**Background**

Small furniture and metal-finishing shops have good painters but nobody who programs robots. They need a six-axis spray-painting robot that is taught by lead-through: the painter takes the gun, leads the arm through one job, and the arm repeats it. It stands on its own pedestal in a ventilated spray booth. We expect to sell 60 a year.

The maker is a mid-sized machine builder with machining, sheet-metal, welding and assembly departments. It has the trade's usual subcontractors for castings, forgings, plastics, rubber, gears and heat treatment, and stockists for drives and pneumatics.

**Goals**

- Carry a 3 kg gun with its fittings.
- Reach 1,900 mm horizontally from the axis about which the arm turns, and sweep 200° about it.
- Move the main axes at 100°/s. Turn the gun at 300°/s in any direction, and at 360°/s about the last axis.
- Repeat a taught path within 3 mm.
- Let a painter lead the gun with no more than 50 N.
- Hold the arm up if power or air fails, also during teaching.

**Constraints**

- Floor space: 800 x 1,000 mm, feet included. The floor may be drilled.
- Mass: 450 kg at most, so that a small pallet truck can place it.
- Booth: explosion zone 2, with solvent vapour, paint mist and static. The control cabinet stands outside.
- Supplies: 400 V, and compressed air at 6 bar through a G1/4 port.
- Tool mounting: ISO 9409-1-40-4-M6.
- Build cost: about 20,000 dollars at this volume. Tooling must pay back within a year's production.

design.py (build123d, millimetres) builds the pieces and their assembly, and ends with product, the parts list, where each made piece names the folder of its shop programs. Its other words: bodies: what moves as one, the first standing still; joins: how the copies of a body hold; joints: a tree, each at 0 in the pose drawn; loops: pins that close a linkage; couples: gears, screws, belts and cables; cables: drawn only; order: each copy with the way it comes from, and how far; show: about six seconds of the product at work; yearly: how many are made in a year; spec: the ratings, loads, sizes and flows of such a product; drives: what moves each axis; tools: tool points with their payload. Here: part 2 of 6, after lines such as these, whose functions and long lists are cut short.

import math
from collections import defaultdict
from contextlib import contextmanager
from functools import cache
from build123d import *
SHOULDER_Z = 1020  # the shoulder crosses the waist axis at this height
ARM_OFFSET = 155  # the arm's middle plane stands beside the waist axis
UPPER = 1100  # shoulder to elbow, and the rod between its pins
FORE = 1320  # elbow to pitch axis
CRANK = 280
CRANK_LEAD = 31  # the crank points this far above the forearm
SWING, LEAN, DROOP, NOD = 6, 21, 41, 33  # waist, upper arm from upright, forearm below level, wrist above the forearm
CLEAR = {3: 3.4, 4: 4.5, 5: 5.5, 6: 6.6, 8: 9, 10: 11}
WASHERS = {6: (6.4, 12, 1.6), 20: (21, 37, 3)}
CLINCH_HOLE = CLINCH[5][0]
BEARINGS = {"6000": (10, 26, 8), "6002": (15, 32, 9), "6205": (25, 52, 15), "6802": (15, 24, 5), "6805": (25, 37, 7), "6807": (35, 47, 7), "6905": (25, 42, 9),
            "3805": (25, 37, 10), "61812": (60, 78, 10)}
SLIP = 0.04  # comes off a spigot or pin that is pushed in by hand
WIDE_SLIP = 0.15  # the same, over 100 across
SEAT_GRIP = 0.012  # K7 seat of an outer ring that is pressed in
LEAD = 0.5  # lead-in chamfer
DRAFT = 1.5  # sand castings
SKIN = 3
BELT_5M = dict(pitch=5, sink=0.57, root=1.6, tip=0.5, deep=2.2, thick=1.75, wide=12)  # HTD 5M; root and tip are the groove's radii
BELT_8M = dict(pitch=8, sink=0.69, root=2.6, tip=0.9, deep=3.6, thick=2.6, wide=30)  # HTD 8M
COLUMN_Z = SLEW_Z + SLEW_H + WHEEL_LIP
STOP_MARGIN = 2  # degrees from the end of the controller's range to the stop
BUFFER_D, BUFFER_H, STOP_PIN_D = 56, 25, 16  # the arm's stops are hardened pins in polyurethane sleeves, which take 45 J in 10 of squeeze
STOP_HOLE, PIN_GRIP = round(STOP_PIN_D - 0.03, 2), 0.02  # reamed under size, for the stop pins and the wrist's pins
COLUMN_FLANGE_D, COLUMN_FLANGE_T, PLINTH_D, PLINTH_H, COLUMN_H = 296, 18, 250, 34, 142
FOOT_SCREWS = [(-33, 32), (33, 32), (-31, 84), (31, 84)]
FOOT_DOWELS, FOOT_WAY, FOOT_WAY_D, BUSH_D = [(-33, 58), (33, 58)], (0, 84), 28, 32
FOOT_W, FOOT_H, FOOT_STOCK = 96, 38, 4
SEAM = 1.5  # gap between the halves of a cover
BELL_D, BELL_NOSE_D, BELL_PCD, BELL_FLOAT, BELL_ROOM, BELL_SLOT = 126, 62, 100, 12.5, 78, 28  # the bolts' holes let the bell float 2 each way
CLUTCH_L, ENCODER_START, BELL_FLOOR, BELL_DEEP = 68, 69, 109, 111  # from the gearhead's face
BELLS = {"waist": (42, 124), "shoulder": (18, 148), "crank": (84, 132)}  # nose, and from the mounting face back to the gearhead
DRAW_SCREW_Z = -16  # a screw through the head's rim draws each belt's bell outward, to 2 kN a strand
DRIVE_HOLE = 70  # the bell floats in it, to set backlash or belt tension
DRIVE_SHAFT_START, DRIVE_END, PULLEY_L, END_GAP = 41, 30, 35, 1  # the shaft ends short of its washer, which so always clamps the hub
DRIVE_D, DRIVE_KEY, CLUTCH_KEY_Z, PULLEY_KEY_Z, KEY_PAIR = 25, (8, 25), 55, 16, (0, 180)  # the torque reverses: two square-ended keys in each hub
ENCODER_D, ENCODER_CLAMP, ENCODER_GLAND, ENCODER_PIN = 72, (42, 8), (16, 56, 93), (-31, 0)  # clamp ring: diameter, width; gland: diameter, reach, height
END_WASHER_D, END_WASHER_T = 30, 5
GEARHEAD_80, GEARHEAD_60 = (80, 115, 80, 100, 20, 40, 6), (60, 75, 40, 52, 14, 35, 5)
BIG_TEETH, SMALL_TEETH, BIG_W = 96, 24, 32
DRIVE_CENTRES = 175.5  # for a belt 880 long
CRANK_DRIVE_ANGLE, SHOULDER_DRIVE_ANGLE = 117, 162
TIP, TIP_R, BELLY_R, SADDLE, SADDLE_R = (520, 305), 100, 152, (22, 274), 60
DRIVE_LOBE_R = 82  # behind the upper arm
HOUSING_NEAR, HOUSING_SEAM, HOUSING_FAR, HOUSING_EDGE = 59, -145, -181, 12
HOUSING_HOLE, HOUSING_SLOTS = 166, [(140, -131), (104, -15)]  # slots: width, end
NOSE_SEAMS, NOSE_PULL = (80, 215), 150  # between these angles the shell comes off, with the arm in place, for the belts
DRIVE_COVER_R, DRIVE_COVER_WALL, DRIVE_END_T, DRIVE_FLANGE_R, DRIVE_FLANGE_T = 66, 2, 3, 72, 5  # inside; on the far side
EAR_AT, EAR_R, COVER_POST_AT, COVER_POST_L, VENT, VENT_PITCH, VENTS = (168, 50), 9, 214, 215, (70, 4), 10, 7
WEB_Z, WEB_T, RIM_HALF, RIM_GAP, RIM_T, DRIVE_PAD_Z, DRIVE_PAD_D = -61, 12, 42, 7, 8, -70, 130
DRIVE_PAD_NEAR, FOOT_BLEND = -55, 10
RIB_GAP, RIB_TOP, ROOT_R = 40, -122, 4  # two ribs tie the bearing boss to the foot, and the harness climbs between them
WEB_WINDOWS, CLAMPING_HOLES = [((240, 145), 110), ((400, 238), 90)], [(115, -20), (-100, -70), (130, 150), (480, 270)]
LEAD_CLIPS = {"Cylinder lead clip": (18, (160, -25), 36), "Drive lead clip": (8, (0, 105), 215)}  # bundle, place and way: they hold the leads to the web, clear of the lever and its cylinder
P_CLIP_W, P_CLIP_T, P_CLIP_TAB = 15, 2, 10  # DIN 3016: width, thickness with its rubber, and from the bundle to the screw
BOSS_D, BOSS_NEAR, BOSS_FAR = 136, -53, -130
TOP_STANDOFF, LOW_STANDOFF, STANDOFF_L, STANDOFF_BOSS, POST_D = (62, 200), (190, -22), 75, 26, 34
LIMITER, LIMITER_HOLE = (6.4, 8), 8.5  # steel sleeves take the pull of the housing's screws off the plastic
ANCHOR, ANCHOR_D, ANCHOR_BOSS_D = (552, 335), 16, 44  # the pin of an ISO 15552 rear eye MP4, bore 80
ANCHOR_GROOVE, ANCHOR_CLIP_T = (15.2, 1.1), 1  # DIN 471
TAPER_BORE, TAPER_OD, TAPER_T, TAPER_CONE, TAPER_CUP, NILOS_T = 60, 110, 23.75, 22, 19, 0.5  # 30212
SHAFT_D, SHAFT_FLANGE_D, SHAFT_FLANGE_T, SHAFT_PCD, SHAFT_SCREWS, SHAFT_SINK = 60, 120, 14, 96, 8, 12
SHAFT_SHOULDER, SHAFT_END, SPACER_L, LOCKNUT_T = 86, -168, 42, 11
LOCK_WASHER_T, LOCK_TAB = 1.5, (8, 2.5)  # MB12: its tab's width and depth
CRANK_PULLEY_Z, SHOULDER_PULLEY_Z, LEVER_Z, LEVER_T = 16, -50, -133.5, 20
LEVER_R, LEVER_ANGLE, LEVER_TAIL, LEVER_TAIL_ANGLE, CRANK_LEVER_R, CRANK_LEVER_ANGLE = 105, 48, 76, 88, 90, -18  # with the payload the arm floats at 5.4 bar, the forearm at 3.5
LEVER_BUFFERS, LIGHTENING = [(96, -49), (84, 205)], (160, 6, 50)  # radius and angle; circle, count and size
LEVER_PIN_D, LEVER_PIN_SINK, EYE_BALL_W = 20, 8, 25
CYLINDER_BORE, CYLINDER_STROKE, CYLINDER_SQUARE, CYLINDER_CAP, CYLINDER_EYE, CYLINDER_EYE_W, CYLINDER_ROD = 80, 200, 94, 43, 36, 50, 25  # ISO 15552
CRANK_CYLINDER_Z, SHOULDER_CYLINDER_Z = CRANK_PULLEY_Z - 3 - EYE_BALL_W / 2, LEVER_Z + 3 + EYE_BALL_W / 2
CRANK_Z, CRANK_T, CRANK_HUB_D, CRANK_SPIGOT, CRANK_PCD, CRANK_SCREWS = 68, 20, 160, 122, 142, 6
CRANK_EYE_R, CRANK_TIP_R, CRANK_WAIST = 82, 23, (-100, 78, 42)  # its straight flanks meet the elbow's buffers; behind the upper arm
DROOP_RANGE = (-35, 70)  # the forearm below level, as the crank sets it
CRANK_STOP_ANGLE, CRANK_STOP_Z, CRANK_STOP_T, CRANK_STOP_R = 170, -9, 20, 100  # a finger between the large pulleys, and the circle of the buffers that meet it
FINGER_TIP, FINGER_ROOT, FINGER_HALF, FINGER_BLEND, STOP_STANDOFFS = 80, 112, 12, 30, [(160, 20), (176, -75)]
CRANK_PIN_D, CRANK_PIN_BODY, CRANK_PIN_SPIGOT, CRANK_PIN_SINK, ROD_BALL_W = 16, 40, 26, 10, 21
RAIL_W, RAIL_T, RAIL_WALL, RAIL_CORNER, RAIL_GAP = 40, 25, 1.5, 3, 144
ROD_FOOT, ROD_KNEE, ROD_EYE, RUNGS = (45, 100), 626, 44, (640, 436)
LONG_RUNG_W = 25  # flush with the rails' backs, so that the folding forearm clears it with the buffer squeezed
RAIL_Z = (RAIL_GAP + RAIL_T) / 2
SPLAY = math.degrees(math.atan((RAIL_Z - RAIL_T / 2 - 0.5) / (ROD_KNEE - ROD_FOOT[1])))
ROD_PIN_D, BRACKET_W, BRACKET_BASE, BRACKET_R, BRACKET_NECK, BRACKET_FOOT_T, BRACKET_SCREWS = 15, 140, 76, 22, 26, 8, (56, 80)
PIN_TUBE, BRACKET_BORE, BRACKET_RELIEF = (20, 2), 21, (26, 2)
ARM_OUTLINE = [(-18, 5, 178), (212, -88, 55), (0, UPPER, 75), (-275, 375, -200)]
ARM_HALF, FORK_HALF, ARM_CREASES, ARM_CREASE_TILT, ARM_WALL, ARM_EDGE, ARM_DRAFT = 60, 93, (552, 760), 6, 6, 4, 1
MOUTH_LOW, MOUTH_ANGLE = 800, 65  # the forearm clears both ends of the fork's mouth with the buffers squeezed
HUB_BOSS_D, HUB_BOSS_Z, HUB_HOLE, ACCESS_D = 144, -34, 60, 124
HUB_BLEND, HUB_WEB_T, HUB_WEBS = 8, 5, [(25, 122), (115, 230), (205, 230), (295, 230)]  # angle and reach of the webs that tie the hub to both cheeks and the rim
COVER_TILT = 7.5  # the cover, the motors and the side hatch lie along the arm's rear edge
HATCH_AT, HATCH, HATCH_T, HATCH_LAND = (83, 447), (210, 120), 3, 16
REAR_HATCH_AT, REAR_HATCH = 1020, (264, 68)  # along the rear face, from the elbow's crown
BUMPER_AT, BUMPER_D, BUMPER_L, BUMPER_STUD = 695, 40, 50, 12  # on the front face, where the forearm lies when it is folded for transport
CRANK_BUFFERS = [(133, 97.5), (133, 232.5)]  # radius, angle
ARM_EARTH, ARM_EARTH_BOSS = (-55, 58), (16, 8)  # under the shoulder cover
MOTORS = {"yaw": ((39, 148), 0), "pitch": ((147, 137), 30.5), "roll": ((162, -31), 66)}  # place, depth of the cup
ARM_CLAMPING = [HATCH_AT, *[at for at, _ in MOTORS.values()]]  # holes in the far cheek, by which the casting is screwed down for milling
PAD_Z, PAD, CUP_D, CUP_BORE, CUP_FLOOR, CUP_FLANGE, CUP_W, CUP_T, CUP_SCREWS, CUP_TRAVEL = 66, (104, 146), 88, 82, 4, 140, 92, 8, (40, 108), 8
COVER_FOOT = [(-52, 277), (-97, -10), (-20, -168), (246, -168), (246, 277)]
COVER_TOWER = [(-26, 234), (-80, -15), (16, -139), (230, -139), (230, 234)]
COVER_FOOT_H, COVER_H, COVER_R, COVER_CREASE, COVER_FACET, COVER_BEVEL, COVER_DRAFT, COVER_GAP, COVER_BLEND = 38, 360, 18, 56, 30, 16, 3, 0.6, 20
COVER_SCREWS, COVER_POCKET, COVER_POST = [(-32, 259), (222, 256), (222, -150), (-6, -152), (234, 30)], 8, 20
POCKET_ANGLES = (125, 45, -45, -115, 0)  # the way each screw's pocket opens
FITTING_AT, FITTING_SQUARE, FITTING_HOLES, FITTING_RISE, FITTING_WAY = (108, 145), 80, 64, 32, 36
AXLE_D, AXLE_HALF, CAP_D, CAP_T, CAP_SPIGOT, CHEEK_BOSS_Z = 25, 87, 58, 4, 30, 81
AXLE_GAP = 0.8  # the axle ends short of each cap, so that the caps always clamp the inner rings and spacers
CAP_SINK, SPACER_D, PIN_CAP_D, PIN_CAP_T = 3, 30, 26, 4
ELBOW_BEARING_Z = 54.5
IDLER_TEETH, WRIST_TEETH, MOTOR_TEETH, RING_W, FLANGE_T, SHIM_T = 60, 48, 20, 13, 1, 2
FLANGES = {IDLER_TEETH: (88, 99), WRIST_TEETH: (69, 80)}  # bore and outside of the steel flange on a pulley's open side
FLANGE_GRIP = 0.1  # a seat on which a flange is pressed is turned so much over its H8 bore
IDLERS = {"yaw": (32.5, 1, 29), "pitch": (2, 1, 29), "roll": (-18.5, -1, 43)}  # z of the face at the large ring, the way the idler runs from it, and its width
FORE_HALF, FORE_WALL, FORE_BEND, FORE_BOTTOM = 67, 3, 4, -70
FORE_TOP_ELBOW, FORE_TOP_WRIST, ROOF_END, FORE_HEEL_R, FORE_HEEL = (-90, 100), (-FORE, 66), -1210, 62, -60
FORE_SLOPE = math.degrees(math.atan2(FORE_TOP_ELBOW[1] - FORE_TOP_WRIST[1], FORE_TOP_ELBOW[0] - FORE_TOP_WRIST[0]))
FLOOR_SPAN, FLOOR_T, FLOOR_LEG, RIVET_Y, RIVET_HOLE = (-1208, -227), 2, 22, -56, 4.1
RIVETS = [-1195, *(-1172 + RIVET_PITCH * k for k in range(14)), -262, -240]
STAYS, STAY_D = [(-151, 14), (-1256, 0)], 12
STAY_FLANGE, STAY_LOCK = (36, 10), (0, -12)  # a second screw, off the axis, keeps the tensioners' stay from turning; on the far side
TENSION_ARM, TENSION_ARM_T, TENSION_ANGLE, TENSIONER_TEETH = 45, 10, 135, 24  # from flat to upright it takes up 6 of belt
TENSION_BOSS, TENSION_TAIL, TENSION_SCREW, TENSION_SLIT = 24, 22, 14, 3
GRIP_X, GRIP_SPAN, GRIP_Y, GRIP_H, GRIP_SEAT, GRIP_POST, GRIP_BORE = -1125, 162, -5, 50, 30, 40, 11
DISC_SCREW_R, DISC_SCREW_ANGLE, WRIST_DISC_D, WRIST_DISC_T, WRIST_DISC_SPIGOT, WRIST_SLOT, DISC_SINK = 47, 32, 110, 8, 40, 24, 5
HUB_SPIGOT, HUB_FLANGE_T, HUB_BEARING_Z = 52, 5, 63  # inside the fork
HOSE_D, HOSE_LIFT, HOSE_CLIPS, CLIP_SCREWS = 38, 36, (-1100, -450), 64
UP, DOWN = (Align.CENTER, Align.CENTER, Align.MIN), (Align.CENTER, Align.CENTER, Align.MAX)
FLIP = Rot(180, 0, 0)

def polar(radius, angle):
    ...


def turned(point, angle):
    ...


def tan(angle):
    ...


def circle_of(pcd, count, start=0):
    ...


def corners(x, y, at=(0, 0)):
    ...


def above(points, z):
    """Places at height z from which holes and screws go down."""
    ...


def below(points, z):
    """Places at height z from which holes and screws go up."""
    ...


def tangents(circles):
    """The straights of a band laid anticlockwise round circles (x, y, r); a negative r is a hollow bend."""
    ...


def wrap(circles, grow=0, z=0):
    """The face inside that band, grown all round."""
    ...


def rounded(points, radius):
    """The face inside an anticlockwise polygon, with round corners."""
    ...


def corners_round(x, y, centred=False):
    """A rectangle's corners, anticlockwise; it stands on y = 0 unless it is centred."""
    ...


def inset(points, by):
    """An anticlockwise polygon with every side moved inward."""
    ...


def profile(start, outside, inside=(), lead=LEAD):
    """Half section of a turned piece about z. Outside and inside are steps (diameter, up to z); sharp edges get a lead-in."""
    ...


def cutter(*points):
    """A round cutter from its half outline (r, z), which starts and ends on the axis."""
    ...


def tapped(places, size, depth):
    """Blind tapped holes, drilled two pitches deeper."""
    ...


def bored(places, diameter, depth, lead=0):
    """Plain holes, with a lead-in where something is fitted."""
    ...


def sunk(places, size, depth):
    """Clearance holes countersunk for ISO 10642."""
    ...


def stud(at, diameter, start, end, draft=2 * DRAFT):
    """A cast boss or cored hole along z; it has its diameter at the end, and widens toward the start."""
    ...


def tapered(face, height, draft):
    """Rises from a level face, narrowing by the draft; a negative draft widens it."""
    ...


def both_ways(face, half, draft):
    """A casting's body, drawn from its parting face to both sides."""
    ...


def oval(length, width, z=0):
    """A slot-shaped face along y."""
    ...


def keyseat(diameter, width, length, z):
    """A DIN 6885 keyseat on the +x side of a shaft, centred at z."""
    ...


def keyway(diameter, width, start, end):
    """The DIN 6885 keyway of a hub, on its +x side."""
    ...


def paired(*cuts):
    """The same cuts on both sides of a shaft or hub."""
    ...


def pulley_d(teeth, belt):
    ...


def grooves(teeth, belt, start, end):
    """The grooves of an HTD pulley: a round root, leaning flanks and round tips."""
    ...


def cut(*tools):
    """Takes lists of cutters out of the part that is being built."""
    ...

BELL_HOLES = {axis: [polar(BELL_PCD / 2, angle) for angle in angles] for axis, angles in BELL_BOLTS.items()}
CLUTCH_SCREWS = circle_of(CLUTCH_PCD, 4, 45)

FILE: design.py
def bell(axis):
    """Carries the drive shaft and the clutch, and houses the encoder: its gland slides in along the slot, through which a key reaches its clamp ring."""
    nose, body = BELLS[axis]
    _, outer, wide = BEARINGS["6205"]
    mouth, floor = CLUTCH_L - body, BELL_FLOOR - body
    with BuildPart() as housing:
        revolve(profile(mouth, [(BELL_D, 0), (BELL_NOSE_D, nose)],
                        [(BELL_ROOM, floor), (outer - SEAT_GRIP, BELL_DEEP + wide - body), (outer - 6, nose - wide), (outer - SEAT_GRIP, nose)]), Axis.Z)
        with Locations((0, 0, mouth)):
            Box(BELL_D, BELL_SLOT, floor - mouth, align=(Align.MIN, Align.CENTER, Align.MIN), mode=Mode.SUBTRACT)
        cut(tapped(above(BELL_HOLES[axis], 0), 8, 18), tapped(below(CLUTCH_SCREWS, mouth), 6, 14), bored(below([ENCODER_PIN], floor), 4, 8))
        if axis in DRAW_WAYS:
            cut(tapped([DRAW_WAYS[axis] * Pos(0, 0, BELL_D / 2)], 8, 17))
    return housing.part


@cache
def make_waist_bell():
    return bell("waist")


@cache
def make_shoulder_bell():
    return bell("shoulder")


@cache
def make_crank_bell():
    return bell("crank")


def drive_shaft(length):
    """z runs from the gearhead's face; length is from there to the bell's nose."""
    with BuildPart() as shaft:
        revolve(profile(DRIVE_SHAFT_START, [(DRIVE_D, BELL_FLOOR), (32, BELL_DEEP), (DRIVE_D, length + DRIVE_END - END_GAP)]), Axis.Z)
        cut(paired(*[keyseat(DRIVE_D, DRIVE_KEY[0], sum(DRIVE_KEY), z) for z in (CLUTCH_KEY_Z, length + PULLEY_KEY_Z)]), tapped(above([(0, 0)], length + DRIVE_END - END_GAP), 8, 18))
    return shaft.part


@cache
def make_short_drive_shaft():
    return drive_shaft(sum(BELLS["waist"]))


@cache
def make_long_drive_shaft():
    return drive_shaft(sum(BELLS["crank"]))


def bearing_spacer(axis):
    """Takes the end screw's pull from one inner ring to the other, past the balls; faced to suit, 0.02 longer than the bell between its shoulders."""
    return spacer(DRIVE_D + 0.1, 32, sum(BELLS[axis]) - BELL_DEEP - 2 * BEARINGS["6205"][2])


@cache
def make_short_bearing_spacer():
    return bearing_spacer("waist")


@cache
def make_long_bearing_spacer():
    return bearing_spacer("crank")


@cache
def make_end_washer():
    with BuildPart() as washer:
        revolve(profile(0, [(END_WASHER_D, END_WASHER_T)]), Axis.Z)
        cut(sunk(above([(0, 0)], END_WASHER_T), 8, END_WASHER_T))
    return washer.part


# ================================================================ turret
TURRET = Pos(0, 0, SHOULDER_Z) * Rot(90, 0, 0)
DRIVE_ANGLES = {"crank": CRANK_DRIVE_ANGLE, "shoulder": SHOULDER_DRIVE_ANGLE}
DRIVES = {axis: polar(DRIVE_CENTRES, angle) for axis, angle in DRIVE_ANGLES.items()}
DRIVE_TURN = {"crank": -8, "shoulder": -72}  # the way each bell's slot faces
BELL_PLACES = {axis: Pos(*DRIVES[axis], DRIVE_PAD_Z) * Rot(0, 0, turn) for axis, turn in DRIVE_TURN.items()}
DRAW_WAYS = {axis: Pos(0, 0, DRAW_SCREW_Z) * Rot(0, 0, DRIVE_ANGLES[axis] - turn) * Rot(0, 90, 0) for axis, turn in DRIVE_TURN.items()}  # on a bell; z points away from the shoulder
DRAW_SCREWS = {axis: at * DRAW_WAYS[axis] * Pos(0, 0, DRIVE_LOBE_R - RIM_GAP - 1.5) for axis, at in BELL_PLACES.items()}
HOUSING = [(0, 0, BELLY_R), (*TIP, TIP_R), (*SADDLE, -SADDLE_R), (*DRIVES["crank"], DRIVE_LOBE_R), (*DRIVES["shoulder"], DRIVE_LOBE_R)]
FOOT_LEVEL = COLUMN_Z + COLUMN_H - SHOULDER_Z
HEAD_SOLE = TURRET.inverse() * Pos(0, 0, COLUMN_Z + COLUMN_H)
DRIVE_SCREWS = [tuple((at * Pos(*hole)).position)[:2] for axis, at in BELL_PLACES.items() for hole in BELL_HOLES[axis]]
CUP_NEAR, CUP_FAR = SHOULDER_PULLEY_Z - NILOS_T - TAPER_T, LEVER_Z + NILOS_T + TAPER_T  # backs of the taper bearings' cups
ANCHOR_NEAR, ANCHOR_FAR = CRANK_CYLINDER_Z - CYLINDER_EYE_W / 2 - 0.2, SHOULDER_CYLINDER_Z + CYLINDER_EYE_W / 2 + 0.2
BISECTOR = (CRANK_DRIVE_ANGLE + SHOULDER_DRIVE_ANGLE) / 2
EARS, DRIVE_POST = [polar(EAR_AT[0], BISECTOR + side * EAR_AT[1]) for side in (-1, 1)], polar(COVER_POST_AT, BISECTOR)  # the drive cover's three feet on the head
NEAR_STANDOFFS, FAR_STANDOFFS, STOP_SCREWS = [TOP_STANDOFF, LOW_STANDOFF, EARS[0]], [TOP_STANDOFF, *EARS], [DRIVE_POST, EARS[1]]
NOSE_STANDOFFS, NOSE_STANDOFF_L = [turned(p, CRANK_STOP_ANGLE) for p in STOP_STANDOFFS], HOUSING_NEAR - SKIN - CRANK_STOP_Z - CRANK_STOP_T
SHELL_SCREWS, NOSE_SCREWS = [ANCHOR, TOP_STANDOFF, LOW_STANDOFF], [EARS[0], *NOSE_STANDOFFS]
HEAD_POSTS = [polar(*p) for p in LEVER_BUFFERS]
LEAD_CLIP_PLACES = {name: Pos(*at, WEB_Z - WEB_T / 2) * Rot(0, 0, turn) * FLIP for name, (_, at, turn) in LEAD_CLIPS.items()}
LEAD_CLIP_SCREWS = [LEAD_CLIP_PLACES[name] * Pos(0, -size / 2 - P_CLIP_TAB) for name, (size, *_) in LEAD_CLIPS.items()]
RIM_NEAR, RIM_FAR = WEB_Z + RIM_HALF, WEB_Z - RIM_HALF
RIB_START = FOOT_LEVEL + FOOT_H - 6  # where the ribs' crest leaves the foot
RIB_SLOPE = (RIM_FAR - RIB_TOP) / (-BOSS_D / 2 - RIB_START)


def foot_face():
    """The foot's outline, with the sole's stock: its sides flare into the rim."""
    half, top, rim = FOOT_W / 2, FOOT_LEVEL + FOOT_H, BELLY_R - RIM_GAP
    hollow = (half + FOOT_BLEND, -math.sqrt((rim + FOOT_BLEND + 0.3) ** 2 - (half + FOOT_BLEND) ** 2), -FOOT_BLEND)
    side = [(half - 5, FOOT_LEVEL - FOOT_STOCK + 5, 5), hollow, (*polar(rim - 5, -62), 3), (half - 20, top + 25, -25)]
    return wrap(side + [(-x, y, r) for x, y, r in side[::-1]], z=WEB_Z)


def rib_plan():
    low = RIB_START - 10
    return rounded([(2 - FOOT_W / 2, low), (FOOT_W / 2 - 2, low), (BOSS_D / 2 - 10, 0), (10 - BOSS_D / 2, 0)], 8)


def rib_block():
    """The two ribs before the gap between them is taken out, drawn on the web's near side; their crests rise from the foot's height toward the boss's."""
    with BuildPart() as block:
        add(tapered(Pos(0, 0, WEB_Z) * rib_plan(), WEB_Z - BOSS_FAR - 4, DRAFT))
        split(bisect_by=Plane((0, RIB_START, RIM_NEAR), z_dir=(0, RIB_SLOPE, -1)))
    return block.part


def pocket(solid):
    """A hollow of the head, with its floor blended into its walls."""
    return solid.fillet(ROOT_R, solid.edges().group_by(Axis.Z)[0])


def head_casting(stock=0):
    """The head as it leaves the sand: a web with a rim, bosses, ribs and a foot, parted in the web."""
    hollow = tapered(wrap(HOUSING, -RIM_GAP - RIM_T - 2, WEB_Z + WEB_T / 2), RIM_HALF, -2 * DRAFT)
    low, top, far_side = FOOT_LEVEL + FOOT_H + 1, -BOSS_D / 2 - 5, Plane.XY.offset(WEB_Z)
    gap = tapered(Pos(0, low, WEB_Z + WEB_T / 2) * rounded(corners_round(RIB_GAP, top - low), 12), WEB_Z - BOSS_FAR, -DRAFT)
    beside = (hollow - tapered(Pos(0, 0, WEB_Z) * rib_plan(), WEB_Z - BOSS_FAR, DRAFT)).solid()
    bosses = [((0, 0), BOSS_D, BOSS_NEAR, BOSS_FAR), (ANCHOR, ANCHOR_BOSS_D, ANCHOR_NEAR, ANCHOR_FAR),
              *[(p, DRIVE_PAD_D, BOSS_NEAR, DRIVE_PAD_Z) for p in DRIVES.values()], *[(p, POST_D, BOSS_NEAR, BOSS_FAR) for p in HEAD_POSTS],
              *[(p, STANDOFF_BOSS, RIM_NEAR, RIM_FAR if p in FAR_STANDOFFS else WEB_Z - 1) for p in NEAR_STANDOFFS], *[(p, d, CRANK_STOP_Z, RIM_FAR) for p, d in zip(STOP_SCREWS, (POST_D, STANDOFF_BOSS))]]
    with BuildPart() as head:
        add(both_ways(wrap(HOUSING, -RIM_GAP, WEB_Z), RIM_HALF - 2, DRAFT))
        cut(pocket(hollow), pocket(beside).mirror(far_side))
        add(both_ways(foot_face(), RIM_HALF, DRAFT))
        add(rib_block().mirror(far_side))
        cut(pocket(gap).mirror(far_side))
        for at, diameter, near, far in bosses:
            add([stud(at, diameter - 2 * abs(more) * tan(2 * DRAFT), WEB_Z, end + more) for end, more in ((near, stock * (near > BOSS_NEAR)), (far, -stock))])
        for at, diameter in [*WEB_WINDOWS, ((0, 0), TAPER_OD - 22)]:  # cast through
            cut([Pos(*at, WEB_Z) * flip * cutter((0, 0), (diameter / 2, 0), (diameter / 2 + 80 * tan(DRAFT), 80), (0, 80)) for flip in (Pos(), FLIP)])
    return head.part


@cache
def make_head():  # inside the rear housing
    with BuildPart() as head:
        add(head_casting())
        with Locations((0, FOOT_LEVEL, WEB_Z)):
            Box(2 * FOOT_W, 20, 3 * RIM_HALF, align=(Align.CENTER, Align.MAX, Align.CENTER), mode=Mode.SUBTRACT)
        cut(bored(above([(0, 0)], BOSS_NEAR), TAPER_OD, BOSS_NEAR - CUP_NEAR, LEAD), bored(below([(0, 0)], BOSS_FAR), TAPER_OD, CUP_FAR - BOSS_FAR, LEAD),
            bored(above([(0, 0)], BOSS_NEAR), TAPER_OD - 12, BOSS_NEAR - BOSS_FAR), bored(below([ANCHOR], ANCHOR_FAR), ANCHOR_D, ANCHOR_NEAR - ANCHOR_FAR, LEAD))
        cut(bored(above(DRIVES.values(), DRIVE_PAD_Z), DRIVE_PAD_D + 2, RIM_HALF), bored(below(DRIVES.values(), DRIVE_PAD_NEAR), BELL_D, RIM_HALF), bored(above(CLAMPING_HOLES, WEB_Z + WEB_T / 2), 9, WEB_T))
        cut(bored(below(DRIVES.values(), DRIVE_PAD_Z), DRIVE_HOLE, BOSS_NEAR - DRIVE_PAD_Z), bored(below(DRIVE_SCREWS, DRIVE_PAD_Z), BELL_FLOAT, BOSS_NEAR - DRIVE_PAD_Z),
            tapped(above(NEAR_STANDOFFS, RIM_NEAR) + below([*FAR_STANDOFFS, DRIVE_POST], RIM_FAR), 6, 14), bored(below(HEAD_POSTS, BOSS_FAR), STOP_HOLE, BOSS_NEAR - BOSS_FAR, LEAD))
        cut(tapped(above(STOP_SCREWS, CRANK_STOP_Z), 10, 24), [at * cutter((0, 2), (1.12 * 8 + 2, 2), (CLEAR[8] / 2, CLEAR[8] / 2 - 1.12 * 8), (CLEAR[8] / 2, -12), (0, -12)) for at in DRAW_SCREWS.values()])
        cut(tapped([HEAD_SOLE * at for at in below(FOOT_SCREWS, 0)], 10, 24), bored([HEAD_SOLE * at for at in below(FOOT_DOWELS, 0)], 8, 14, LEAD),
            bored([HEAD_SOLE * at for at in below([FOOT_WAY], 0)], FOOT_WAY_D, FOOT_H + 4), bored(LEAD_CLIP_SCREWS, 6, WEB_T))
    return head.part


def housing_body(half, wall=0, skirt=0):
    """Outside of the rear housing's shell (half 1) or lid (-1), or with a wall the room inside it; z is the turret's."""
    deep = (HOUSING_NEAR - HOUSING_SEAM if half > 0 else HOUSING_SEAM - SEAM - HOUSING_FAR) - wall
    body = tapered(wrap(HOUSING, skirt * tan(DRAFT) - wall, -skirt), deep + skirt, DRAFT)
    body = body.fillet(HOUSING_EDGE - wall, body.edges().group_by(Axis.Z)[-1])
    return Pos(0, 0, HOUSING_SEAM) * body if half > 0 else Pos(0, 0, HOUSING_SEAM - SEAM) * body.mirror(Plane.XY)


def nose_wedge(grow):
    """The nose's share of the shell, from the shoulder axis out between its seams."""
    fan = [(0, 0), *[polar(2 * TIP[0], angle) for angle in (NOSE_SEAMS[0], NOSE_PULL, NOSE_SEAMS[1])]]
    return Solid.extrude(Pos(0, 0, HOUSING_FAR) * rounded(inset(fan, -grow), 0), (0, 0, 2 * (HOUSING_NEAR - HOUSING_FAR)))


@cache
def housing_tub():
    """Shell and nose are formed on one tool, and trimmed to their seams."""
    with BuildPart() as tub:
        add(housing_body(1))
        cut(housing_body(1, SKIN, 1))
        cut(bored(above([(0, 0)], HOUSING_NEAR), HOUSING_HOLE, SKIN), bored(above(SHELL_SCREWS + NOSE_SCREWS, HOUSING_NEAR), LIMITER_HOLE, SKIN))
        for width, end in HOUSING_SLOTS:  # slides over the head's foot
            with Locations((0, -BELLY_R, end)):
                Box(width, 60, 200, align=DOWN, mode=Mode.SUBTRACT)
    return tub.part


@cache
def make_housing_shell():
    with BuildPart() as shell:
        add(housing_tub())
        cut(nose_wedge(SEAM / 2))
    return shell.part


@cache
def make_housing_nose():  # behind the upper arm
    with BuildPart() as nose:
        add(housing_tub())
        add(nose_wedge(-SEAM / 2), mode=Mode.INTERSECT)
    return nose.part


# The drive cover stands on the lid: x through both drives, y away from the shoulder, z outward.
DRIVE_OUT, DRIVE_HALF = polar(DRIVE_CENTRES, SHOULDER_DRIVE_ANGLE - BISECTOR)
DRIVE_COVER = Location(Plane((*polar(DRIVE_OUT, BISECTOR), HOUSING_FAR), (*polar(1, BISECTOR + 90), 0), (0, 0, -1)))
DRIVE_COVER_H = HOUSING_FAR - RIM_FAR + 2 * COVER_POST_L - DRIVE_FLANGE_T
COVER_EARS = [tuple((DRIVE_COVER.inverse() * Pos(*p)).position)[:2] for p in EARS]


def round_drives(radius):
    return wrap([(-DRIVE_HALF, 0, radius), (DRIVE_HALF, 0, radius)])


@cache
def make_housing_lid():
    with BuildPart() as lid:
        add(housing_body(-1))
        cut(housing_body(-1, SKIN, 1))
        cut(DRIVE_COVER * Solid.extrude(round_drives(DRIVE_COVER_R), (0, 0, -SKIN)))  # passes over both servos and their plugged leads
        cut(bored(below([ANCHOR, *FAR_STANDOFFS], HOUSING_FAR), LIMITER_HOLE, SKIN))
    return lid.part


@cache
def make_drive_cover():  # one of two rolled halves round the servos on the far side
    with BuildPart() as cover:
        with BuildSketch():
            add(round_drives(DRIVE_COVER_R + DRIVE_COVER_WALL))
            add(round_drives(DRIVE_COVER_R), mode=Mode.SUBTRACT)
            split(bisect_by=Plane.YZ)
        extrude(amount=DRIVE_COVER_H)
    return cover.part


@cache
def make_drive_cover_flange():
    left, right = [(side * DRIVE_HALF, 0, DRIVE_FLANGE_R) for side in (-1, 1)]
    with BuildPart() as flange:
        with BuildSketch():
            add(wrap([left, (*COVER_EARS[0], EAR_R), left, right, (*COVER_EARS[1], EAR_R), right]))
            add(round_drives(DRIVE_COVER_R), mode=Mode.SUBTRACT)
        extrude(amount=DRIVE_FLANGE_T)
        cut(bored(above(COVER_EARS, DRIVE_FLANGE_T), CLEAR[6], DRIVE_FLANGE_T))
    return flange.part


@cache
def make_drive_cover_end():  # air comes in behind the lower servo and leaves behind the upper
    with BuildPart() as end:
        with BuildSketch():
            add(round_drives(DRIVE_COVER_R + DRIVE_COVER_WALL))
            with GridLocations(2 * DRIVE_HALF, 0, 2, 1), GridLocations(VENT_PITCH, 0, VENTS, 1):
                SlotOverall(*VENT, rotation=90, mode=Mode.SUBTRACT)
        extrude(amount=DRIVE_END_T)
        cut(bored(above([(0, COVER_POST_AT - DRIVE_OUT)], DRIVE_END_T), CLEAR[6], DRIVE_END_T))
    return end.part


@cache
def make_crank_stop():  # bridges the shoulder's belt; its finger stands between the crank pulley's buffers
    hollows = [(*turned((FINGER_ROOT, side * (FINGER_HALF + FINGER_BLEND)), CRANK_STOP_ANGLE), -FINGER_BLEND) for side in (1, -1)]
    with BuildPart() as stop:
        extrude(wrap([*[(*p, FINGER_HALF) for p in STOP_SCREWS], hollows[0], (*polar(FINGER_TIP, CRANK_STOP_ANGLE), FINGER_HALF), hollows[1]]), CRANK_STOP_T, dir=(0, 0, 1))
        cut(bored(above(STOP_SCREWS, CRANK_STOP_T), CLEAR[10], CRANK_STOP_T), bored(above(NOSE_STANDOFFS, CRANK_STOP_T), 6, CRANK_STOP_T))
    return stop.part


SHAFT_FACE = ARM_OFFSET - ARM_HALF + SHAFT_SINK
SHAFT_HOLES, SHAFT_DOWEL = circle_of(SHAFT_PCD, SHAFT_SCREWS), polar(SHAFT_PCD / 2, 180 / SHAFT_SCREWS)
SHAFT_KEY_W, HUB_BORE = 18, SHAFT_D + 2 * SLIP  # the shaft keeps its size for the bearings
SHAFT_KEYS = [(BIG_W - 2, SHOULDER_PULLEY_Z + BIG_W / 2), (LEVER_T - 2, LEVER_Z - LEVER_T / 2)]  # length and place; square-ended, to bear over their whole length
SHAFT_THREAD_END = LEVER_Z - LEVER_T
TAB_SLOT = (LOCK_TAB[0] + 0.2, 2 * (SHAFT_THREAD_END - SHAFT_END + LOCK_TAB[0]), LOCK_TAB[1] + 0.5)  # width, length about the shaft's end, depth
CONE_SPACER_L = CUP_NEAR - CUP_FAR + 2 * (TAPER_T - TAPER_CONE)


@cache
def make_shoulder_shaft():
    with BuildPart() as shaft:
        revolve(profile(SHAFT_END, [(SHAFT_D, SHAFT_SHOULDER), (SHAFT_D + 5, SHAFT_FACE - SHAFT_FLANGE_T), (SHAFT_FLANGE_D - WIDE_SLIP, SHAFT_FACE)], lead=1), Axis.Z)
        cut(paired(*[keyseat(SHAFT_D, SHAFT_KEY_W, length + SHAFT_KEY_W, z) for length, z in SHAFT_KEYS]))
        extrude(Plane((0, SHAFT_D / 2 - TAB_SLOT[2], SHAFT_END), (-1, 0, 0), (0, 1, 0)) * oval(TAB_SLOT[1], TAB_SLOT[0]), TAB_SLOT[2], dir=(0, 1, 0), mode=Mode.SUBTRACT)
        cut(bored(above(SHAFT_HOLES, SHAFT_FACE), 10, SHAFT_FLANGE_T), bored(above([SHAFT_DOWEL], SHAFT_FACE), 8, SHAFT_FLANGE_T, LEAD))
    return shaft.part


def spacer(bore, outside, length):
    with BuildPart() as ring:
        revolve(profile(0, [(outside, length)], [(bore, length)], lead=0.3), Axis.Z)
    return ring.part


@cache
def make_shaft_spacer():
    return spacer(SHAFT_D + 0.1, SHAFT_D + 5, SPACER_L)


@cache
def make_cone_spacer():  # faced to suit for 0.03 of preload, so that the nut can be pulled tight on all the hubs
    return spacer(SHAFT_D + 0.1, SHAFT_D + 10, CONE_SPACER_L)


@cache
def make_shoulder_pulley():
    circle, count, size = LIGHTENING
    with BuildPart() as pulley:
        revolve(profile(0, [(pulley_d(BIG_TEETH, BELT_8M), BIG_W)], [(HUB_BORE, BIG_W)]), Axis.Z)
        cut(grooves(BIG_TEETH, BELT_8M, 0, BIG_W), paired(keyway(SHAFT_D, SHAFT_KEY_W, 0, BIG_W)), bored(above(circle_of(circle, count, 30), BIG_W), size, BIG_W))
    return pulley.part


CRANK_HOLES, CRANK_DOWEL = circle_of(CRANK_PCD, CRANK_SCREWS, 30), polar(CRANK_PCD / 2, 0)
CRANK_TURN = DROOP - CRANK_LEAD
CRANK_LEVER = polar(CRANK_LEVER_R, CRANK_LEVER_ANGLE - CRANK_TURN)
CRANK_BEARINGS = [SHAFT_SHOULDER - 10, SHAFT_SHOULDER - 20 - SPACER_L]

BESIDE_FINGER = math.degrees(math.asin((BUFFER_D / 2 + FINGER_HALF) / CRANK_STOP_R)) + STOP_MARGIN
PULLEY_BUFFERS = [polar(CRANK_STOP_R, CRANK_STOP_ANGLE + side * BESIDE_FINGER - droop + CRANK_LEAD) for side, droop in zip((1, -1), DROOP_RANGE)]


@cache
def make_crank_pulley():
    teeth_end, end, seat = CRANK_PULLEY_Z + BIG_W, CRANK_Z + CRANK_T, BEARINGS["61812"][1] - SEAT_GRIP
    with BuildPart() as pulley:
        revolve(profile(CRANK_PULLEY_Z, [(pulley_d(BIG_TEETH, BELT_8M), teeth_end), (CRANK_HUB_D, CRANK_Z), (CRANK_SPIGOT - WIDE_SLIP, end)],
                        [(seat, CRANK_BEARINGS[1] + 10), (seat - 6, CRANK_BEARINGS[0]), (seat, end)]), Axis.Z)
        cut(grooves(BIG_TEETH, BELT_8M, CRANK_PULLEY_Z, teeth_end), tapped(above(CRANK_HOLES, CRANK_Z), 8, 18), bored(above([CRANK_DOWEL], CRANK_Z), 8, 14, LEAD))
        cut(bored(below([CRANK_LEVER], CRANK_PULLEY_Z), LEVER_PIN_D, LEVER_PIN_SINK, LEAD), bored(below([CRANK_LEVER], CRANK_PULLEY_Z), 10, BIG_W), bored(below(PULLEY_BUFFERS, CRANK_PULLEY_Z), STOP_HOLE, BIG_W, LEAD))
    return pulley.part


LEVER_PIN = polar(LEVER_R, LEVER_ANGLE - LEAN)
LEVER_OUTLINE = [(*turned(at, LEVER_ANGLE - LEAN), radius) for at, radius in (
    (polar(70, -37), -20), ((LEVER_R, 0), 20), (polar(78, 45), -28), (polar(LEVER_TAIL, LEVER_TAIL_ANGLE), 13), (polar(68, LEVER_TAIL_ANGLE + 31), -20), ((0, 0), 46))]


@cache
def make_lever():  # its two arms meet the shoulder's buffers
    with BuildPart() as lever:
        extrude(wrap(LEVER_OUTLINE), LEVER_T, dir=(0, 0, 1))
        cut(bored(above([(0, 0)], LEVER_T), HUB_BORE, LEVER_T, LEAD), paired(keyway(SHAFT_D, SHAFT_KEY_W, 0, LEVER_T)))
        cut(bored(above([LEVER_PIN], LEVER_T), LEVER_PIN_D, LEVER_PIN_SINK, LEAD), bored(above([LEVER_PIN], LEVER_T), 10, LEVER_T))
    return lever.part


LEVER_PIN_GRIP = WASHERS[20][2] + EYE_BALL_W


@cache
def make_lever_pin():
    with BuildPart() as pin:
        revolve(profile(0.5 - LEVER_PIN_SINK, [(LEVER_PIN_D - SLIP / 2, LEVER_PIN_GRIP), (28, LEVER_PIN_GRIP + 4)]), Axis.Z)
        cut(sunk(above([(0, 0)], LEVER_PIN_GRIP + 4), 10, 50))
    return pin.part


ANCHOR_CLIPS = [ANCHOR_NEAR + CYLINDER_EYE_W + 0.4, ANCHOR_FAR - CYLINDER_EYE_W - 0.4 - ANCHOR_GROOVE[1]]


@cache
def make_anchor_pin():  # carries both cylinders, and the housing's tip on its ends
    near, far = HOUSING_NEAR - SKIN, HOUSING_FAR + SKIN
    with BuildPart() as pin:
        revolve(profile(far, [(ANCHOR_D - SLIP, near)]), Axis.Z)
        for z in ANCHOR_CLIPS:  # DIN 471 grooves
            revolve(profile(z, [(ANCHOR_D + 2, z + ANCHOR_GROOVE[1])], [(ANCHOR_GROOVE[0], z + ANCHOR_GROOVE[1])], lead=0), Axis.Z, mode=Mode.SUBTRACT)
        cut(tapped(above([(0, 0)], near) + below([(0, 0)], far), 6, 12))
    return pin.part


# ================================================================ crank and rod
CRANK_OUTLINE = [(0, 0, CRANK_EYE_R), (CRANK_WAIST[0], CRANK_WAIST[1], -CRANK_WAIST[2]), (-CRANK, 0, CRANK_TIP_R), (CRANK_WAIST[0], -CRANK_WAIST[1], -CRANK_WAIST[2])]
CRANK_PIN_SHOULDER = ARM_OFFSET - ROD_BALL_W / 2 - CRANK_Z - CRANK_T


@cache
def make_crank():
    with BuildPart() as crank:
        extrude(wrap(CRANK_OUTLINE), CRANK_T, dir=(0, 0, 1))
        cut(bored(above([(0, 0)], CRANK_T), CRANK_SPIGOT, CRANK_T, LEAD), sunk(above(CRANK_HOLES, CRANK_T), 8, CRANK_T), bored(above([CRANK_DOWEL], CRANK_T), 8, CRANK_T, LEAD))
        cut(bored(above([(-CRANK, 0)], CRANK_T), CRANK_PIN_SPIGOT, CRANK_PIN_SINK, LEAD), sunk(below([(-CRANK, 0)], 0), 10, CRANK_T))
    return crank.part


@cache
def make_crank_pin():
    start, end = 0.5 - CRANK_PIN_SINK, CRANK_PIN_SHOULDER + ROD_BALL_W - 0.2
    with BuildPart() as pin:
        revolve(profile(start, [(CRANK_PIN_SPIGOT - SLIP / 2, 0), (CRANK_PIN_BODY, CRANK_PIN_SHOULDER - 5), (20, CRANK_PIN_SHOULDER), (CRANK_PIN_D - SLIP / 2, end)]), Axis.Z)
        cut(tapped(below([(0, 0)], start), 10, 24), tapped(above([(0, 0)], end), 6, 14))
    return pin.part


@cache
def make_pin_cap():
    with BuildPart() as cap:
        revolve(profile(0, [(20, 0.5), (PIN_CAP_D, PIN_CAP_T)], [(CLEAR[6], PIN_CAP_T)]), Axis.Z)
    return cap.part


def rail(length, start=0, end=0, wide=RAIL_W):
    """A length of the rod's tube along y, with mitres at its ends."""
    with BuildPart() as tube:
        with BuildSketch(Plane.XZ.offset(20)):
            RectangleRounded(wide, RAIL_T, RAIL_CORNER)
            RectangleRounded(wide - 2 * RAIL_WALL, RAIL_T - 2 * RAIL_WALL, RAIL_CORNER - RAIL_WALL, mode=Mode.SUBTRACT)
        extrude(amount=-length - 40)
        split(bisect_by=Plane((0, 0, 0), z_dir=(0, 1, -tan(start))))
        split(bisect_by=Plane((0, length, 0), z_dir=(0, -1, tan(end))))
    return tube.part


RAIL_FOOT_Z = RAIL_Z - (ROD_KNEE - ROD_FOOT[1]) * tan(SPLAY)
# length along the middle, and the mitre at each end
RAILS = {"upper": (UPPER - ROD_EYE / 2 - ROD_KNEE, SPLAY / 2, 0), "lower": ((ROD_KNEE - ROD_FOOT[1]) / math.cos(math.radians(SPLAY)), SPLAY, SPLAY / 2), "long rung": (RAIL_GAP, 0, 0),
         "short rung": (2 * (RAIL_FOOT_Z + (RUNGS[1] - ROD_FOOT[1]) * tan(SPLAY) - RAIL_T / 2 / math.cos(math.radians(SPLAY))), SPLAY, -SPLAY)}


@cache
def make_upper_rail():
    length, start, end = RAILS["upper"]
    return rail(length, -start, end)


@cache
def make_lower_rail():
    return rail(*RAILS["lower"])


@cache
def make_long_rung():
    return rail(*RAILS["long rung"], LONG_RUNG_W)


@cache
def make_short_rung():
    return rail(*RAILS["short rung"])


@cache
def make_rod_eye():
    with BuildPart() as eye:
        Box(RAIL_W, ROD_EYE, RAIL_T)
        fillet(eye.edges().filter_by(Axis.Z).group_by(Axis.Y)[-1], 6)
        cut(bored(above([(0, 0)], RAIL_T / 2), ROD_PIN_D, RAIL_T, LEAD))
    return eye.part


ROD_FOOT_W = 2 * RAIL_T + 3


@cache
def make_rod_foot():
    with BuildPart() as foot:
        with BuildSketch():
            RectangleRounded(RAIL_W, ROD_FOOT_W, RAIL_CORNER)
        extrude(amount=ROD_FOOT[1] - ROD_FOOT[0])
        cut(bored(below([(0, 0)], 0), 16, ROD_FOOT[1] - ROD_FOOT[0]))
    return foot.part


ROD_PIN_HALF = RAIL_GAP / 2 + RAIL_T - 0.2


@cache
def make_rod_pin():
    with BuildPart() as pin:
        revolve(profile(-ROD_PIN_HALF, [(ROD_PIN_D - SLIP / 2, ROD_PIN_HALF)]), Axis.Z)
        cut(tapped(above([(0, 0)], ROD_PIN_HALF) + below([(0, 0)], -ROD_PIN_HALF), 6, 14))
    return pin.part


@cache
def make_pin_shim():
    return spacer(ROD_PIN_D + 0.1, 20, SHIM_T)


PIN_TUBE_L = BRACKET_W - 2 * BEARINGS["6002"][2]


@cache
def make_pin_tube():  # between the inner rings, it takes the pull of the pin's screws past the balls
    with BuildPart() as tube:
        revolve(profile(0, [(PIN_TUBE[0], PIN_TUBE_L)], [(PIN_TUBE[0] - 2 * PIN_TUBE[1], PIN_TUBE_L)], lead=0), Axis.Z)
    return tube.part


# ================================================================ upper arm
TILT = Rot(0, 0, COVER_TILT)
REAR_START, REAR_END, REAR_WAY = tangents(ARM_OUTLINE)[1]
REAR_FACE = Location(Plane(REAR_END + (REAR_START - REAR_END).normalized() * REAR_HATCH_AT, x_dir=(0, 0, -1), z_dir=(*polar(1, math.degrees(REAR_WAY)), 0))) * Pos(0, 0, -0.3)
HATCHES = {"side": (Pos(*HATCH_AT, ARM_HALF) * TILT, *HATCH), "rear": (REAR_FACE, *REAR_HATCH)}  # face, length, width
BUMPER = Pos(-ARM_OUTLINE[2][2], BUMPER_AT, 0) * Rot(0, -90, 0)
CUP_PLACES = {axis: Pos(*at, PAD_Z) * TILT for axis, (at, _) in MOTORS.items()}
COVER_POSTS = [turned(p, COVER_TILT) for p in COVER_SCREWS]
ARM_BUFFERS = [polar(*p) for p in CRANK_BUFFERS]


def hatch_screws(length, width):
    """Six round the rim: one at each end, two on each side."""
    inset = HATCH_LAND / 2
    return [(0, side * (length / 2 - inset)) for side in (-1, 1)] + corners(width - 2 * inset, (length - width) * 0.7)


def arm_body(wall=0):
    """Outside of the upper arm, or with a wall the room inside it."""
    low, high = [y * math.cos(math.radians(ARM_CREASE_TILT)) for y in ARM_CREASES]
    side = [(-300, ARM_HALF - wall), (low, ARM_HALF - wall), (high, FORK_HALF - wall), (UPPER + 200, FORK_HALF - wall)]
    with BuildPart() as body:
        add(both_ways(wrap(ARM_OUTLINE, -wall), FORK_HALF + 5, ARM_DRAFT))
        with BuildSketch(Plane.YZ.rotated((0, 0, ARM_CREASE_TILT))):
            Polygon(*[(y, -z) for y, z in side], *side[::-1], align=None)
        extrude(amount=400, both=True, mode=Mode.INTERSECT)
        cheeks = [face for face in body.faces() if abs(face.normal_at().Z) > 0.9]
        rims = [edge for face in cheeks for edge in face.edges() if sum(edge in other.edges() for other in cheeks) == 1]
        fillet(rims, ARM_EDGE)
    return body.part


def mouth_face(reach=120):
    """The opening between the fork's cheeks, in which the forearm swings."""
    x, y = polar(reach, MOUTH_ANGLE)
    return rounded([(0, MOUTH_LOW), (0, UPPER), (x, UPPER + y), (-reach, UPPER + y), (-reach, MOUTH_LOW)], 0)


def arm_skin(stock=0):
    """The pattern: the body with its pads and posts."""
    with BuildPart() as skin:
        add(arm_body())
        pad = rounded(corners_round(*PAD, centred=True), 16)
        add([at * tapered(Pos(0, 0, ARM_HALF - PAD_Z - 1) * pad, PAD_Z - ARM_HALF + 1 + stock, 2 * DRAFT) for at in CUP_PLACES.values()])
        add([stud(p, 14, ARM_HALF - ARM_EDGE, ARM_HALF + COVER_POST + stock) for p in COVER_POSTS])
        add(stud(ARM_EARTH, ARM_EARTH_BOSS[0], ARM_HALF - ARM_EDGE, ARM_HALF + ARM_EARTH_BOSS[1] + stock))
    return skin.part


def arm_room():
    """The core: the room inside, less the bosses that stand in it."""
    inside = ARM_HALF - ARM_WALL
    with BuildPart() as room:
        add(arm_body(ARM_WALL))
        extrude(mouth_face(), FORK_HALF - ARM_WALL, both=True)
        cut(stud((0, 0), HUB_BOSS_D, -ARM_HALF, HUB_BOSS_Z, 15))
        fillet(room.edges(Select.NEW), HUB_BLEND)
        cut([stud(p, POST_D, -ARM_HALF, -inside + 16, 15) for p in ARM_BUFFERS])
        root = HUB_WEB_T / 2 + ARM_HALF * tan(ARM_DRAFT) / 2
        cut([both_ways(wrap([(*polar(ACCESS_D / 2 + 2 * root, angle), root), (*polar(reach, angle), root)]), ARM_HALF, ARM_DRAFT) for angle, reach in HUB_WEBS])
        cut([stud((0, UPPER), CAP_D, side * FORK_HALF, side * CHEEK_BOSS_Z, 20) for side in (-1, 1)])
        cut(BUMPER * stud((0, 0), 20, 0, -BUMPER_STUD, 30))
        for face, length, width in HATCHES.values():  # thickens the wall under each hatch
            cut(face * Solid.extrude(oval(length + 8, width + 8), (0, 0, -HATCH_T - 8)))
    return room.part


@cache
def make_upper_arm():
    with BuildPart() as arm:
        add(arm_skin())
        cut(arm_room())
        cut(bored(below([(0, 0)], -ARM_HALF), SHAFT_FLANGE_D, SHAFT_SINK, 1), bored(below([(0, 0)], -ARM_HALF), HUB_HOLE, 30), bored(above([(0, 0)], ARM_HALF), ACCESS_D, 10))
        cut(bored(below(SHAFT_HOLES, SHAFT_SINK - ARM_HALF), CLEAR[10], 15), bored(below([SHAFT_DOWEL], SHAFT_SINK - ARM_HALF), 8, 15, LEAD), bored(below(ARM_BUFFERS, -ARM_HALF), STOP_HOLE, 24, LEAD))
        cut(bored(below(ARM_CLAMPING, -ARM_HALF), CLEAR[8], ARM_WALL), bored([BUMPER], 8, BUMPER_STUD))
        for end in above([(0, UPPER)], FORK_HALF) + below([(0, UPPER)], -FORK_HALF):
            cut(bored([end], CAP_D + 0.5, CAP_SINK), bored([end * Pos(0, 0, -CAP_SINK)], CAP_SPIGOT, 12, LEAD))
        for at in CUP_PLACES.values():
            cut(at * Solid.extrude(oval(CUP_D + 2 + CUP_TRAVEL, CUP_D + 2), (0, 0, -14)), bored([at * p for p in above(corners(*CUP_SCREWS), 0)], 6, 14))
        cut(tapped(above(COVER_POSTS, ARM_HALF + COVER_POST), 5, 12), bored(above([ARM_EARTH], ARM_HALF + ARM_EARTH_BOSS[1]), 6, ARM_EARTH_BOSS[1] + ARM_WALL))
        for face, length, width in HATCHES.values():
            cut(face * Solid.extrude(oval(length + 1, width + 1, 1), (0, 0, -HATCH_T - 1)), face * Solid.extrude(oval(length - 2 * HATCH_LAND, width - 2 * HATCH_LAND), (0, 0, -14)))
            cut(bored([face * p for p in above(hatch_screws(length, width), -HATCH_T)], 3, 10))
    return arm.part


def hatch(length, width):
    with BuildPart() as plate:
        extrude(oval(length, width), HATCH_T, dir=(0, 0, 1))
        cut(sunk(above(hatch_screws(length, width), HATCH_T), 3, HATCH_T))
    return plate.part


@cache
def make_side_hatch():
    return hatch(*HATCH)


@cache
def make_rear_hatch():
    return hatch(*REAR_HATCH)


def motor_cup(depth):
    """Sinks a wrist drive to the plane of its belt."""
    _, _, pilot, circle, *_ = GEARHEAD_60
    with BuildPart() as cup:
        revolve(profile(-depth - CUP_FLOOR, [(CUP_D, 0), (CUP_FLANGE, CUP_T)], [(pilot, -depth), (CUP_BORE, CUP_T)]), Axis.Z)
        Box(CUP_W, 2 * CUP_FLANGE, 300, mode=Mode.INTERSECT)
        cut([Solid.extrude(Pos(*p) * oval(CLEAR[6] + CUP_TRAVEL, CLEAR[6]), (0, 0, CUP_T)) for p in corners(*CUP_SCREWS)], sunk(below(circle_of(circle, 4), -depth - CUP_FLOOR), 5, CUP_FLOOR))
    return cup.part


@cache
def make_yaw_cup():
    return motor_cup(MOTORS["yaw"][1])


@cache
def make_pitch_cup():
    return motor_cup(MOTORS["pitch"][1])


@cache
def make_roll_cup():
    return motor_cup(MOTORS["roll"][1])


FITTING_FACE = Location(Plane((COVER_TOWER[-1][0] - COVER_R - FITTING_AT[1] * tan(COVER_DRAFT) + math.hypot(COVER_R, COVER_R * tan(COVER_DRAFT)), *FITTING_AT), (0, 1, 0), (1, 0, tan(COVER_DRAFT))))


def cover_body(wall=0, skirt=0):
    """Outside of the shoulder cover, or with a wall the room inside it: a foot that blends into a faceted tower, all edges round, and a pocket at each screw."""
    def block(outline, height, radius, facets=()):
        low = -skirt - radius - 5
        core = tapered(Pos(0, 0, low) * rounded(inset(outline, radius + low * tan(COVER_DRAFT)), 0), height - radius - low, COVER_DRAFT)
        top = inset(outline, radius + (height - radius) * tan(COVER_DRAFT))
        for k, width, fall in facets:
            a, b = Vector(*top[k], height - radius), Vector(*top[(k + 1) % len(top)], height - radius)
            outward = Vector(b.Y - a.Y, a.X - b.X).normalized()
            core = core.split(Plane(a - outward * width, z_dir=outward * fall + Vector(0, 0, width)), Keep.BOTTOM)
        return core.offset_3d(None, radius - wall).split(Plane.XY.offset(-skirt))
    with BuildPart() as body:
        add(block(COVER_FOOT, COVER_FOOT_H, COVER_R - 4))
        add(block(COVER_TOWER, COVER_H, COVER_R, [(0, COVER_CREASE, COVER_FACET), (1, COVER_CREASE, COVER_FACET), (2, COVER_BEVEL, COVER_BEVEL), (3, COVER_BEVEL, COVER_BEVEL)]))
        fillet(body.edges(Select.NEW), COVER_BLEND + wall)
        pocket = tapered(wrap([(0, 0, COVER_POCKET), (40, 0, COVER_POCKET + 18)], wall - wall * tan(1), COVER_POST + SKIN - wall), 120, -1)
        pocket = pocket.fillet(2 + wall, pocket.edges().group_by(Axis.Z)[0])
        cut([Pos(*p) * Rot(0, 0, angle) * pocket for p, angle in zip(COVER_SCREWS, POCKET_ANGLES)])
        rims = sorted(body.edges(Select.NEW), key=lambda edge: [round(v, 2) for v in edge.center()])  # in a fixed order, front to rear
        fillet(rims, 1 + SKIN - wall)
    return body.part


@cache
def make_shoulder_cover():
    with BuildPart() as cover:
        add(cover_body())
        cut(cover_body(SKIN, 1))
        split(bisect_by=Plane.XY.offset(COVER_GAP))
        cut(bored(above(COVER_SCREWS, COVER_POST + SKIN), CLEAR[5], SKIN), bored([FITTING_FACE * Pos(0, 0, 1)], FITTING_WAY, 2 * SKIN),
            bored([FITTING_FACE * p for p in above(corners(FITTING_HOLES, FITTING_HOLES), 1)], CLEAR[5], 2 * SKIN))
    return cover.part


# ================================================================ elbow
@cache
def make_elbow_axle():  # goes in last, through idlers and spacers that already hang in their belts
    with BuildPart() as axle:
        revolve(profile(-AXLE_HALF, [(AXLE_D - SLIP / 2, AXLE_HALF)], lead=1), Axis.Z)
        cut(tapped(above([(0, 0)], AXLE_HALF) + below([(0, 0)], -AXLE_HALF), 8, 18))
    return axle.part


@cache
def make_elbow_cap():
    start, seat = ELBOW_BEARING_Z + BEARINGS["6905"][2], FORK_HALF - CAP_SINK
    with BuildPart() as cap:
        revolve(profile(start, [(CAP_SPIGOT - SLIP / 2, seat), (CAP_D, seat + CAP_T)], [(AXLE_D, AXLE_HALF + AXLE_GAP), (CLEAR[8], seat + CAP_T)]), Axis.Z)
        cut(sunk(above([(0, 0)], seat + CAP_T), 8, 5))
    return cap.part


IDLER_PAIR = 2 * BEARINGS["6905"][2] + SHIM_T  # over an idler's two bearings


def idler(width):
    """Takes a belt from the upper arm on its large ring and passes it down the forearm."""
    _, outer, wide = BEARINGS["6905"]
    seat, ring = outer - SEAT_GRIP, FLANGE_T + RING_W
    large, small = pulley_d(IDLER_TEETH, BELT_5M), pulley_d(WRIST_TEETH, BELT_5M)
    neck = [(small + 4, width - ring)] if width > 2 * ring + FLANGE_T else []
    with BuildPart() as pulley:
        revolve(profile(0, [(FLANGES[IDLER_TEETH][0] + FLANGE_GRIP, FLANGE_T), (large, ring), (large + 4, ring + FLANGE_T), *neck, (small, width - FLANGE_T), (FLANGES[WRIST_TEETH][0] + FLANGE_GRIP, width)],
                        [(seat, wide), (outer - 4, wide + SHIM_T), (seat, IDLER_PAIR), (HUB_SPIGOT + 2, width)], lead=0.3), Axis.Z)
        cut(grooves(IDLER_TEETH, BELT_5M, FLANGE_T, ring), grooves(WRIST_TEETH, BELT_5M, width - ring, width - FLANGE_T))
    return pulley.part


@cache
def make_idler():
    return idler(IDLERS["pitch"][2])


@cache
def make_roll_idler():
    return idler(IDLERS["roll"][2])


AXLE_SPACERS = {"thin": SHIM_T, "idler": IDLERS["yaw"][0] - IDLERS["pitch"][0] - IDLER_PAIR, "gap": IDLERS["pitch"][0] - IDLERS["roll"][0], "long": IDLERS["roll"][0] - IDLER_PAIR + ELBOW_BEARING_Z}


@cache
def make_thin_spacer():
    return spacer(AXLE_D + 0.1, SPACER_D, AXLE_SPACERS["thin"])


@cache
def make_idler_spacer():
    return spacer(AXLE_D + 0.1, SPACER_D, AXLE_SPACERS["idler"])


@cache
def make_gap_spacer():  # while it is out, the idlers slide aside and a belt passes between any two of them
    return spacer(AXLE_D + 0.1, SPACER_D, AXLE_SPACERS["gap"])


@cache
def make_long_spacer():
    return spacer(AXLE_D + 0.1, SPACER_D, AXLE_SPACERS["long"])


DISC_HOLES = [polar(DISC_SCREW_R, turn + side * DISC_SCREW_ANGLE) for turn in (0, 180) for side in (-1, 1)]


@cache
def make_forearm_hub():  # inside the fork
    _, outer, wide = BEARINGS["6905"]
    start = ELBOW_BEARING_Z - FORE_HALF
    with BuildPart() as hub:
        revolve(profile(start, [(HUB_SPIGOT - 0.2, 0), (WRIST_DISC_D, HUB_FLANGE_T)], [(outer - SEAT_GRIP, start + wide), (outer - 6, HUB_FLANGE_T)]), Axis.Z)
        cut(bored(above(DISC_HOLES, HUB_FLANGE_T), CLEAR[5], HUB_FLANGE_T))
    return hub.part


# ================================================================ forearm
ROD_PIN = polar(CRANK, 180 - CRANK_LEAD)
ROOF = Pos(*FORE_TOP_ELBOW) * Rot(0, 0, FORE_SLOPE)  # x along the roof, y out of it
ROD_PIN_ON_ROOF = (ROOF.inverse() * Pos(*ROD_PIN)).position
ROOF_SPAN = ((ROOF_END - FORE_TOP_ELBOW[0]) / math.cos(math.radians(FORE_SLOPE)), 0)
CLIP_PLACES = [x - FORE_TOP_ELBOW[0] for x in HOSE_CLIPS]
ROOF_NUTS = [(ROD_PIN_ON_ROOF.X + side * BRACKET_SCREWS[0] / 2, BRACKET_SCREWS[1] / 2) for side in (-1, 1)] + [(x, CLIP_SCREWS / 2) for x in CLIP_PLACES]
WALL_NUTS = DISC_HOLES + [(x - FORE, y) for x, y in DISC_HOLES]
GRIP_NUTS = [(GRIP_X + side * GRIP_SPAN / 2, GRIP_Y) for side in (-1, 1)]
STAY_LOCK_AT = (STAYS[0][0] + STAY_LOCK[0], STAYS[0][1] + STAY_LOCK[1])
TENSION_CLAMP = Pos(-TENSION_SCREW, TENSION_BOSS / 2, TENSION_ARM_T / 2) * Rot(-90, 0, 0)
NOSE_R = (FORE_TOP_WRIST[1] - FORE_BOTTOM) / 2 - 2


def forearm_wall(holes):
    """The flat side of the forearm, up to where the roof's bend begins."""
    def on_roof(x, y):
        return (ROOF * Pos(x, y)).position
    bend = -FORE_BEND - FORE_WALL
    with BuildSketch() as wall:
        add(wrap([(0, 0, FORE_HEEL_R), (*tuple(on_roof(20, bend - 14))[:2], 8), (-FORE, FORE_BOTTOM + NOSE_R, NOSE_R), (FORE_HEEL, FORE_BOTTOM + 20, 20)]))
        Polygon(on_roof(ROOF_SPAN[0], bend), on_roof(ROOF_SPAN[0], -40), on_roof(0, -40), on_roof(0, bend), align=None)
        Polygon(on_roof(-FORE, bend), on_roof(0, bend), on_roof(0, 20), on_roof(-FORE, 20), align=None, mode=Mode.SUBTRACT)
        Circle(HUB_SPIGOT / 2, mode=Mode.SUBTRACT)
        with Locations((-FORE, 0)):  # the wrist slides in from the tip
            Circle(WRIST_DISC_SPIGOT / 2, mode=Mode.SUBTRACT)
            Rectangle(NOSE_R + 5, WRIST_SLOT, align=(Align.MAX, Align.CENTER), mode=Mode.SUBTRACT)
        for points, diameter in (*holes, (WALL_NUTS, CLINCH_HOLE), (STAYS, CLEAR[5]), ([(x, RIVET_Y) for x in RIVETS], RIVET_HOLE)):
            with Locations(*points):
                Circle(diameter / 2, mode=Mode.SUBTRACT)
    return wall.sketch
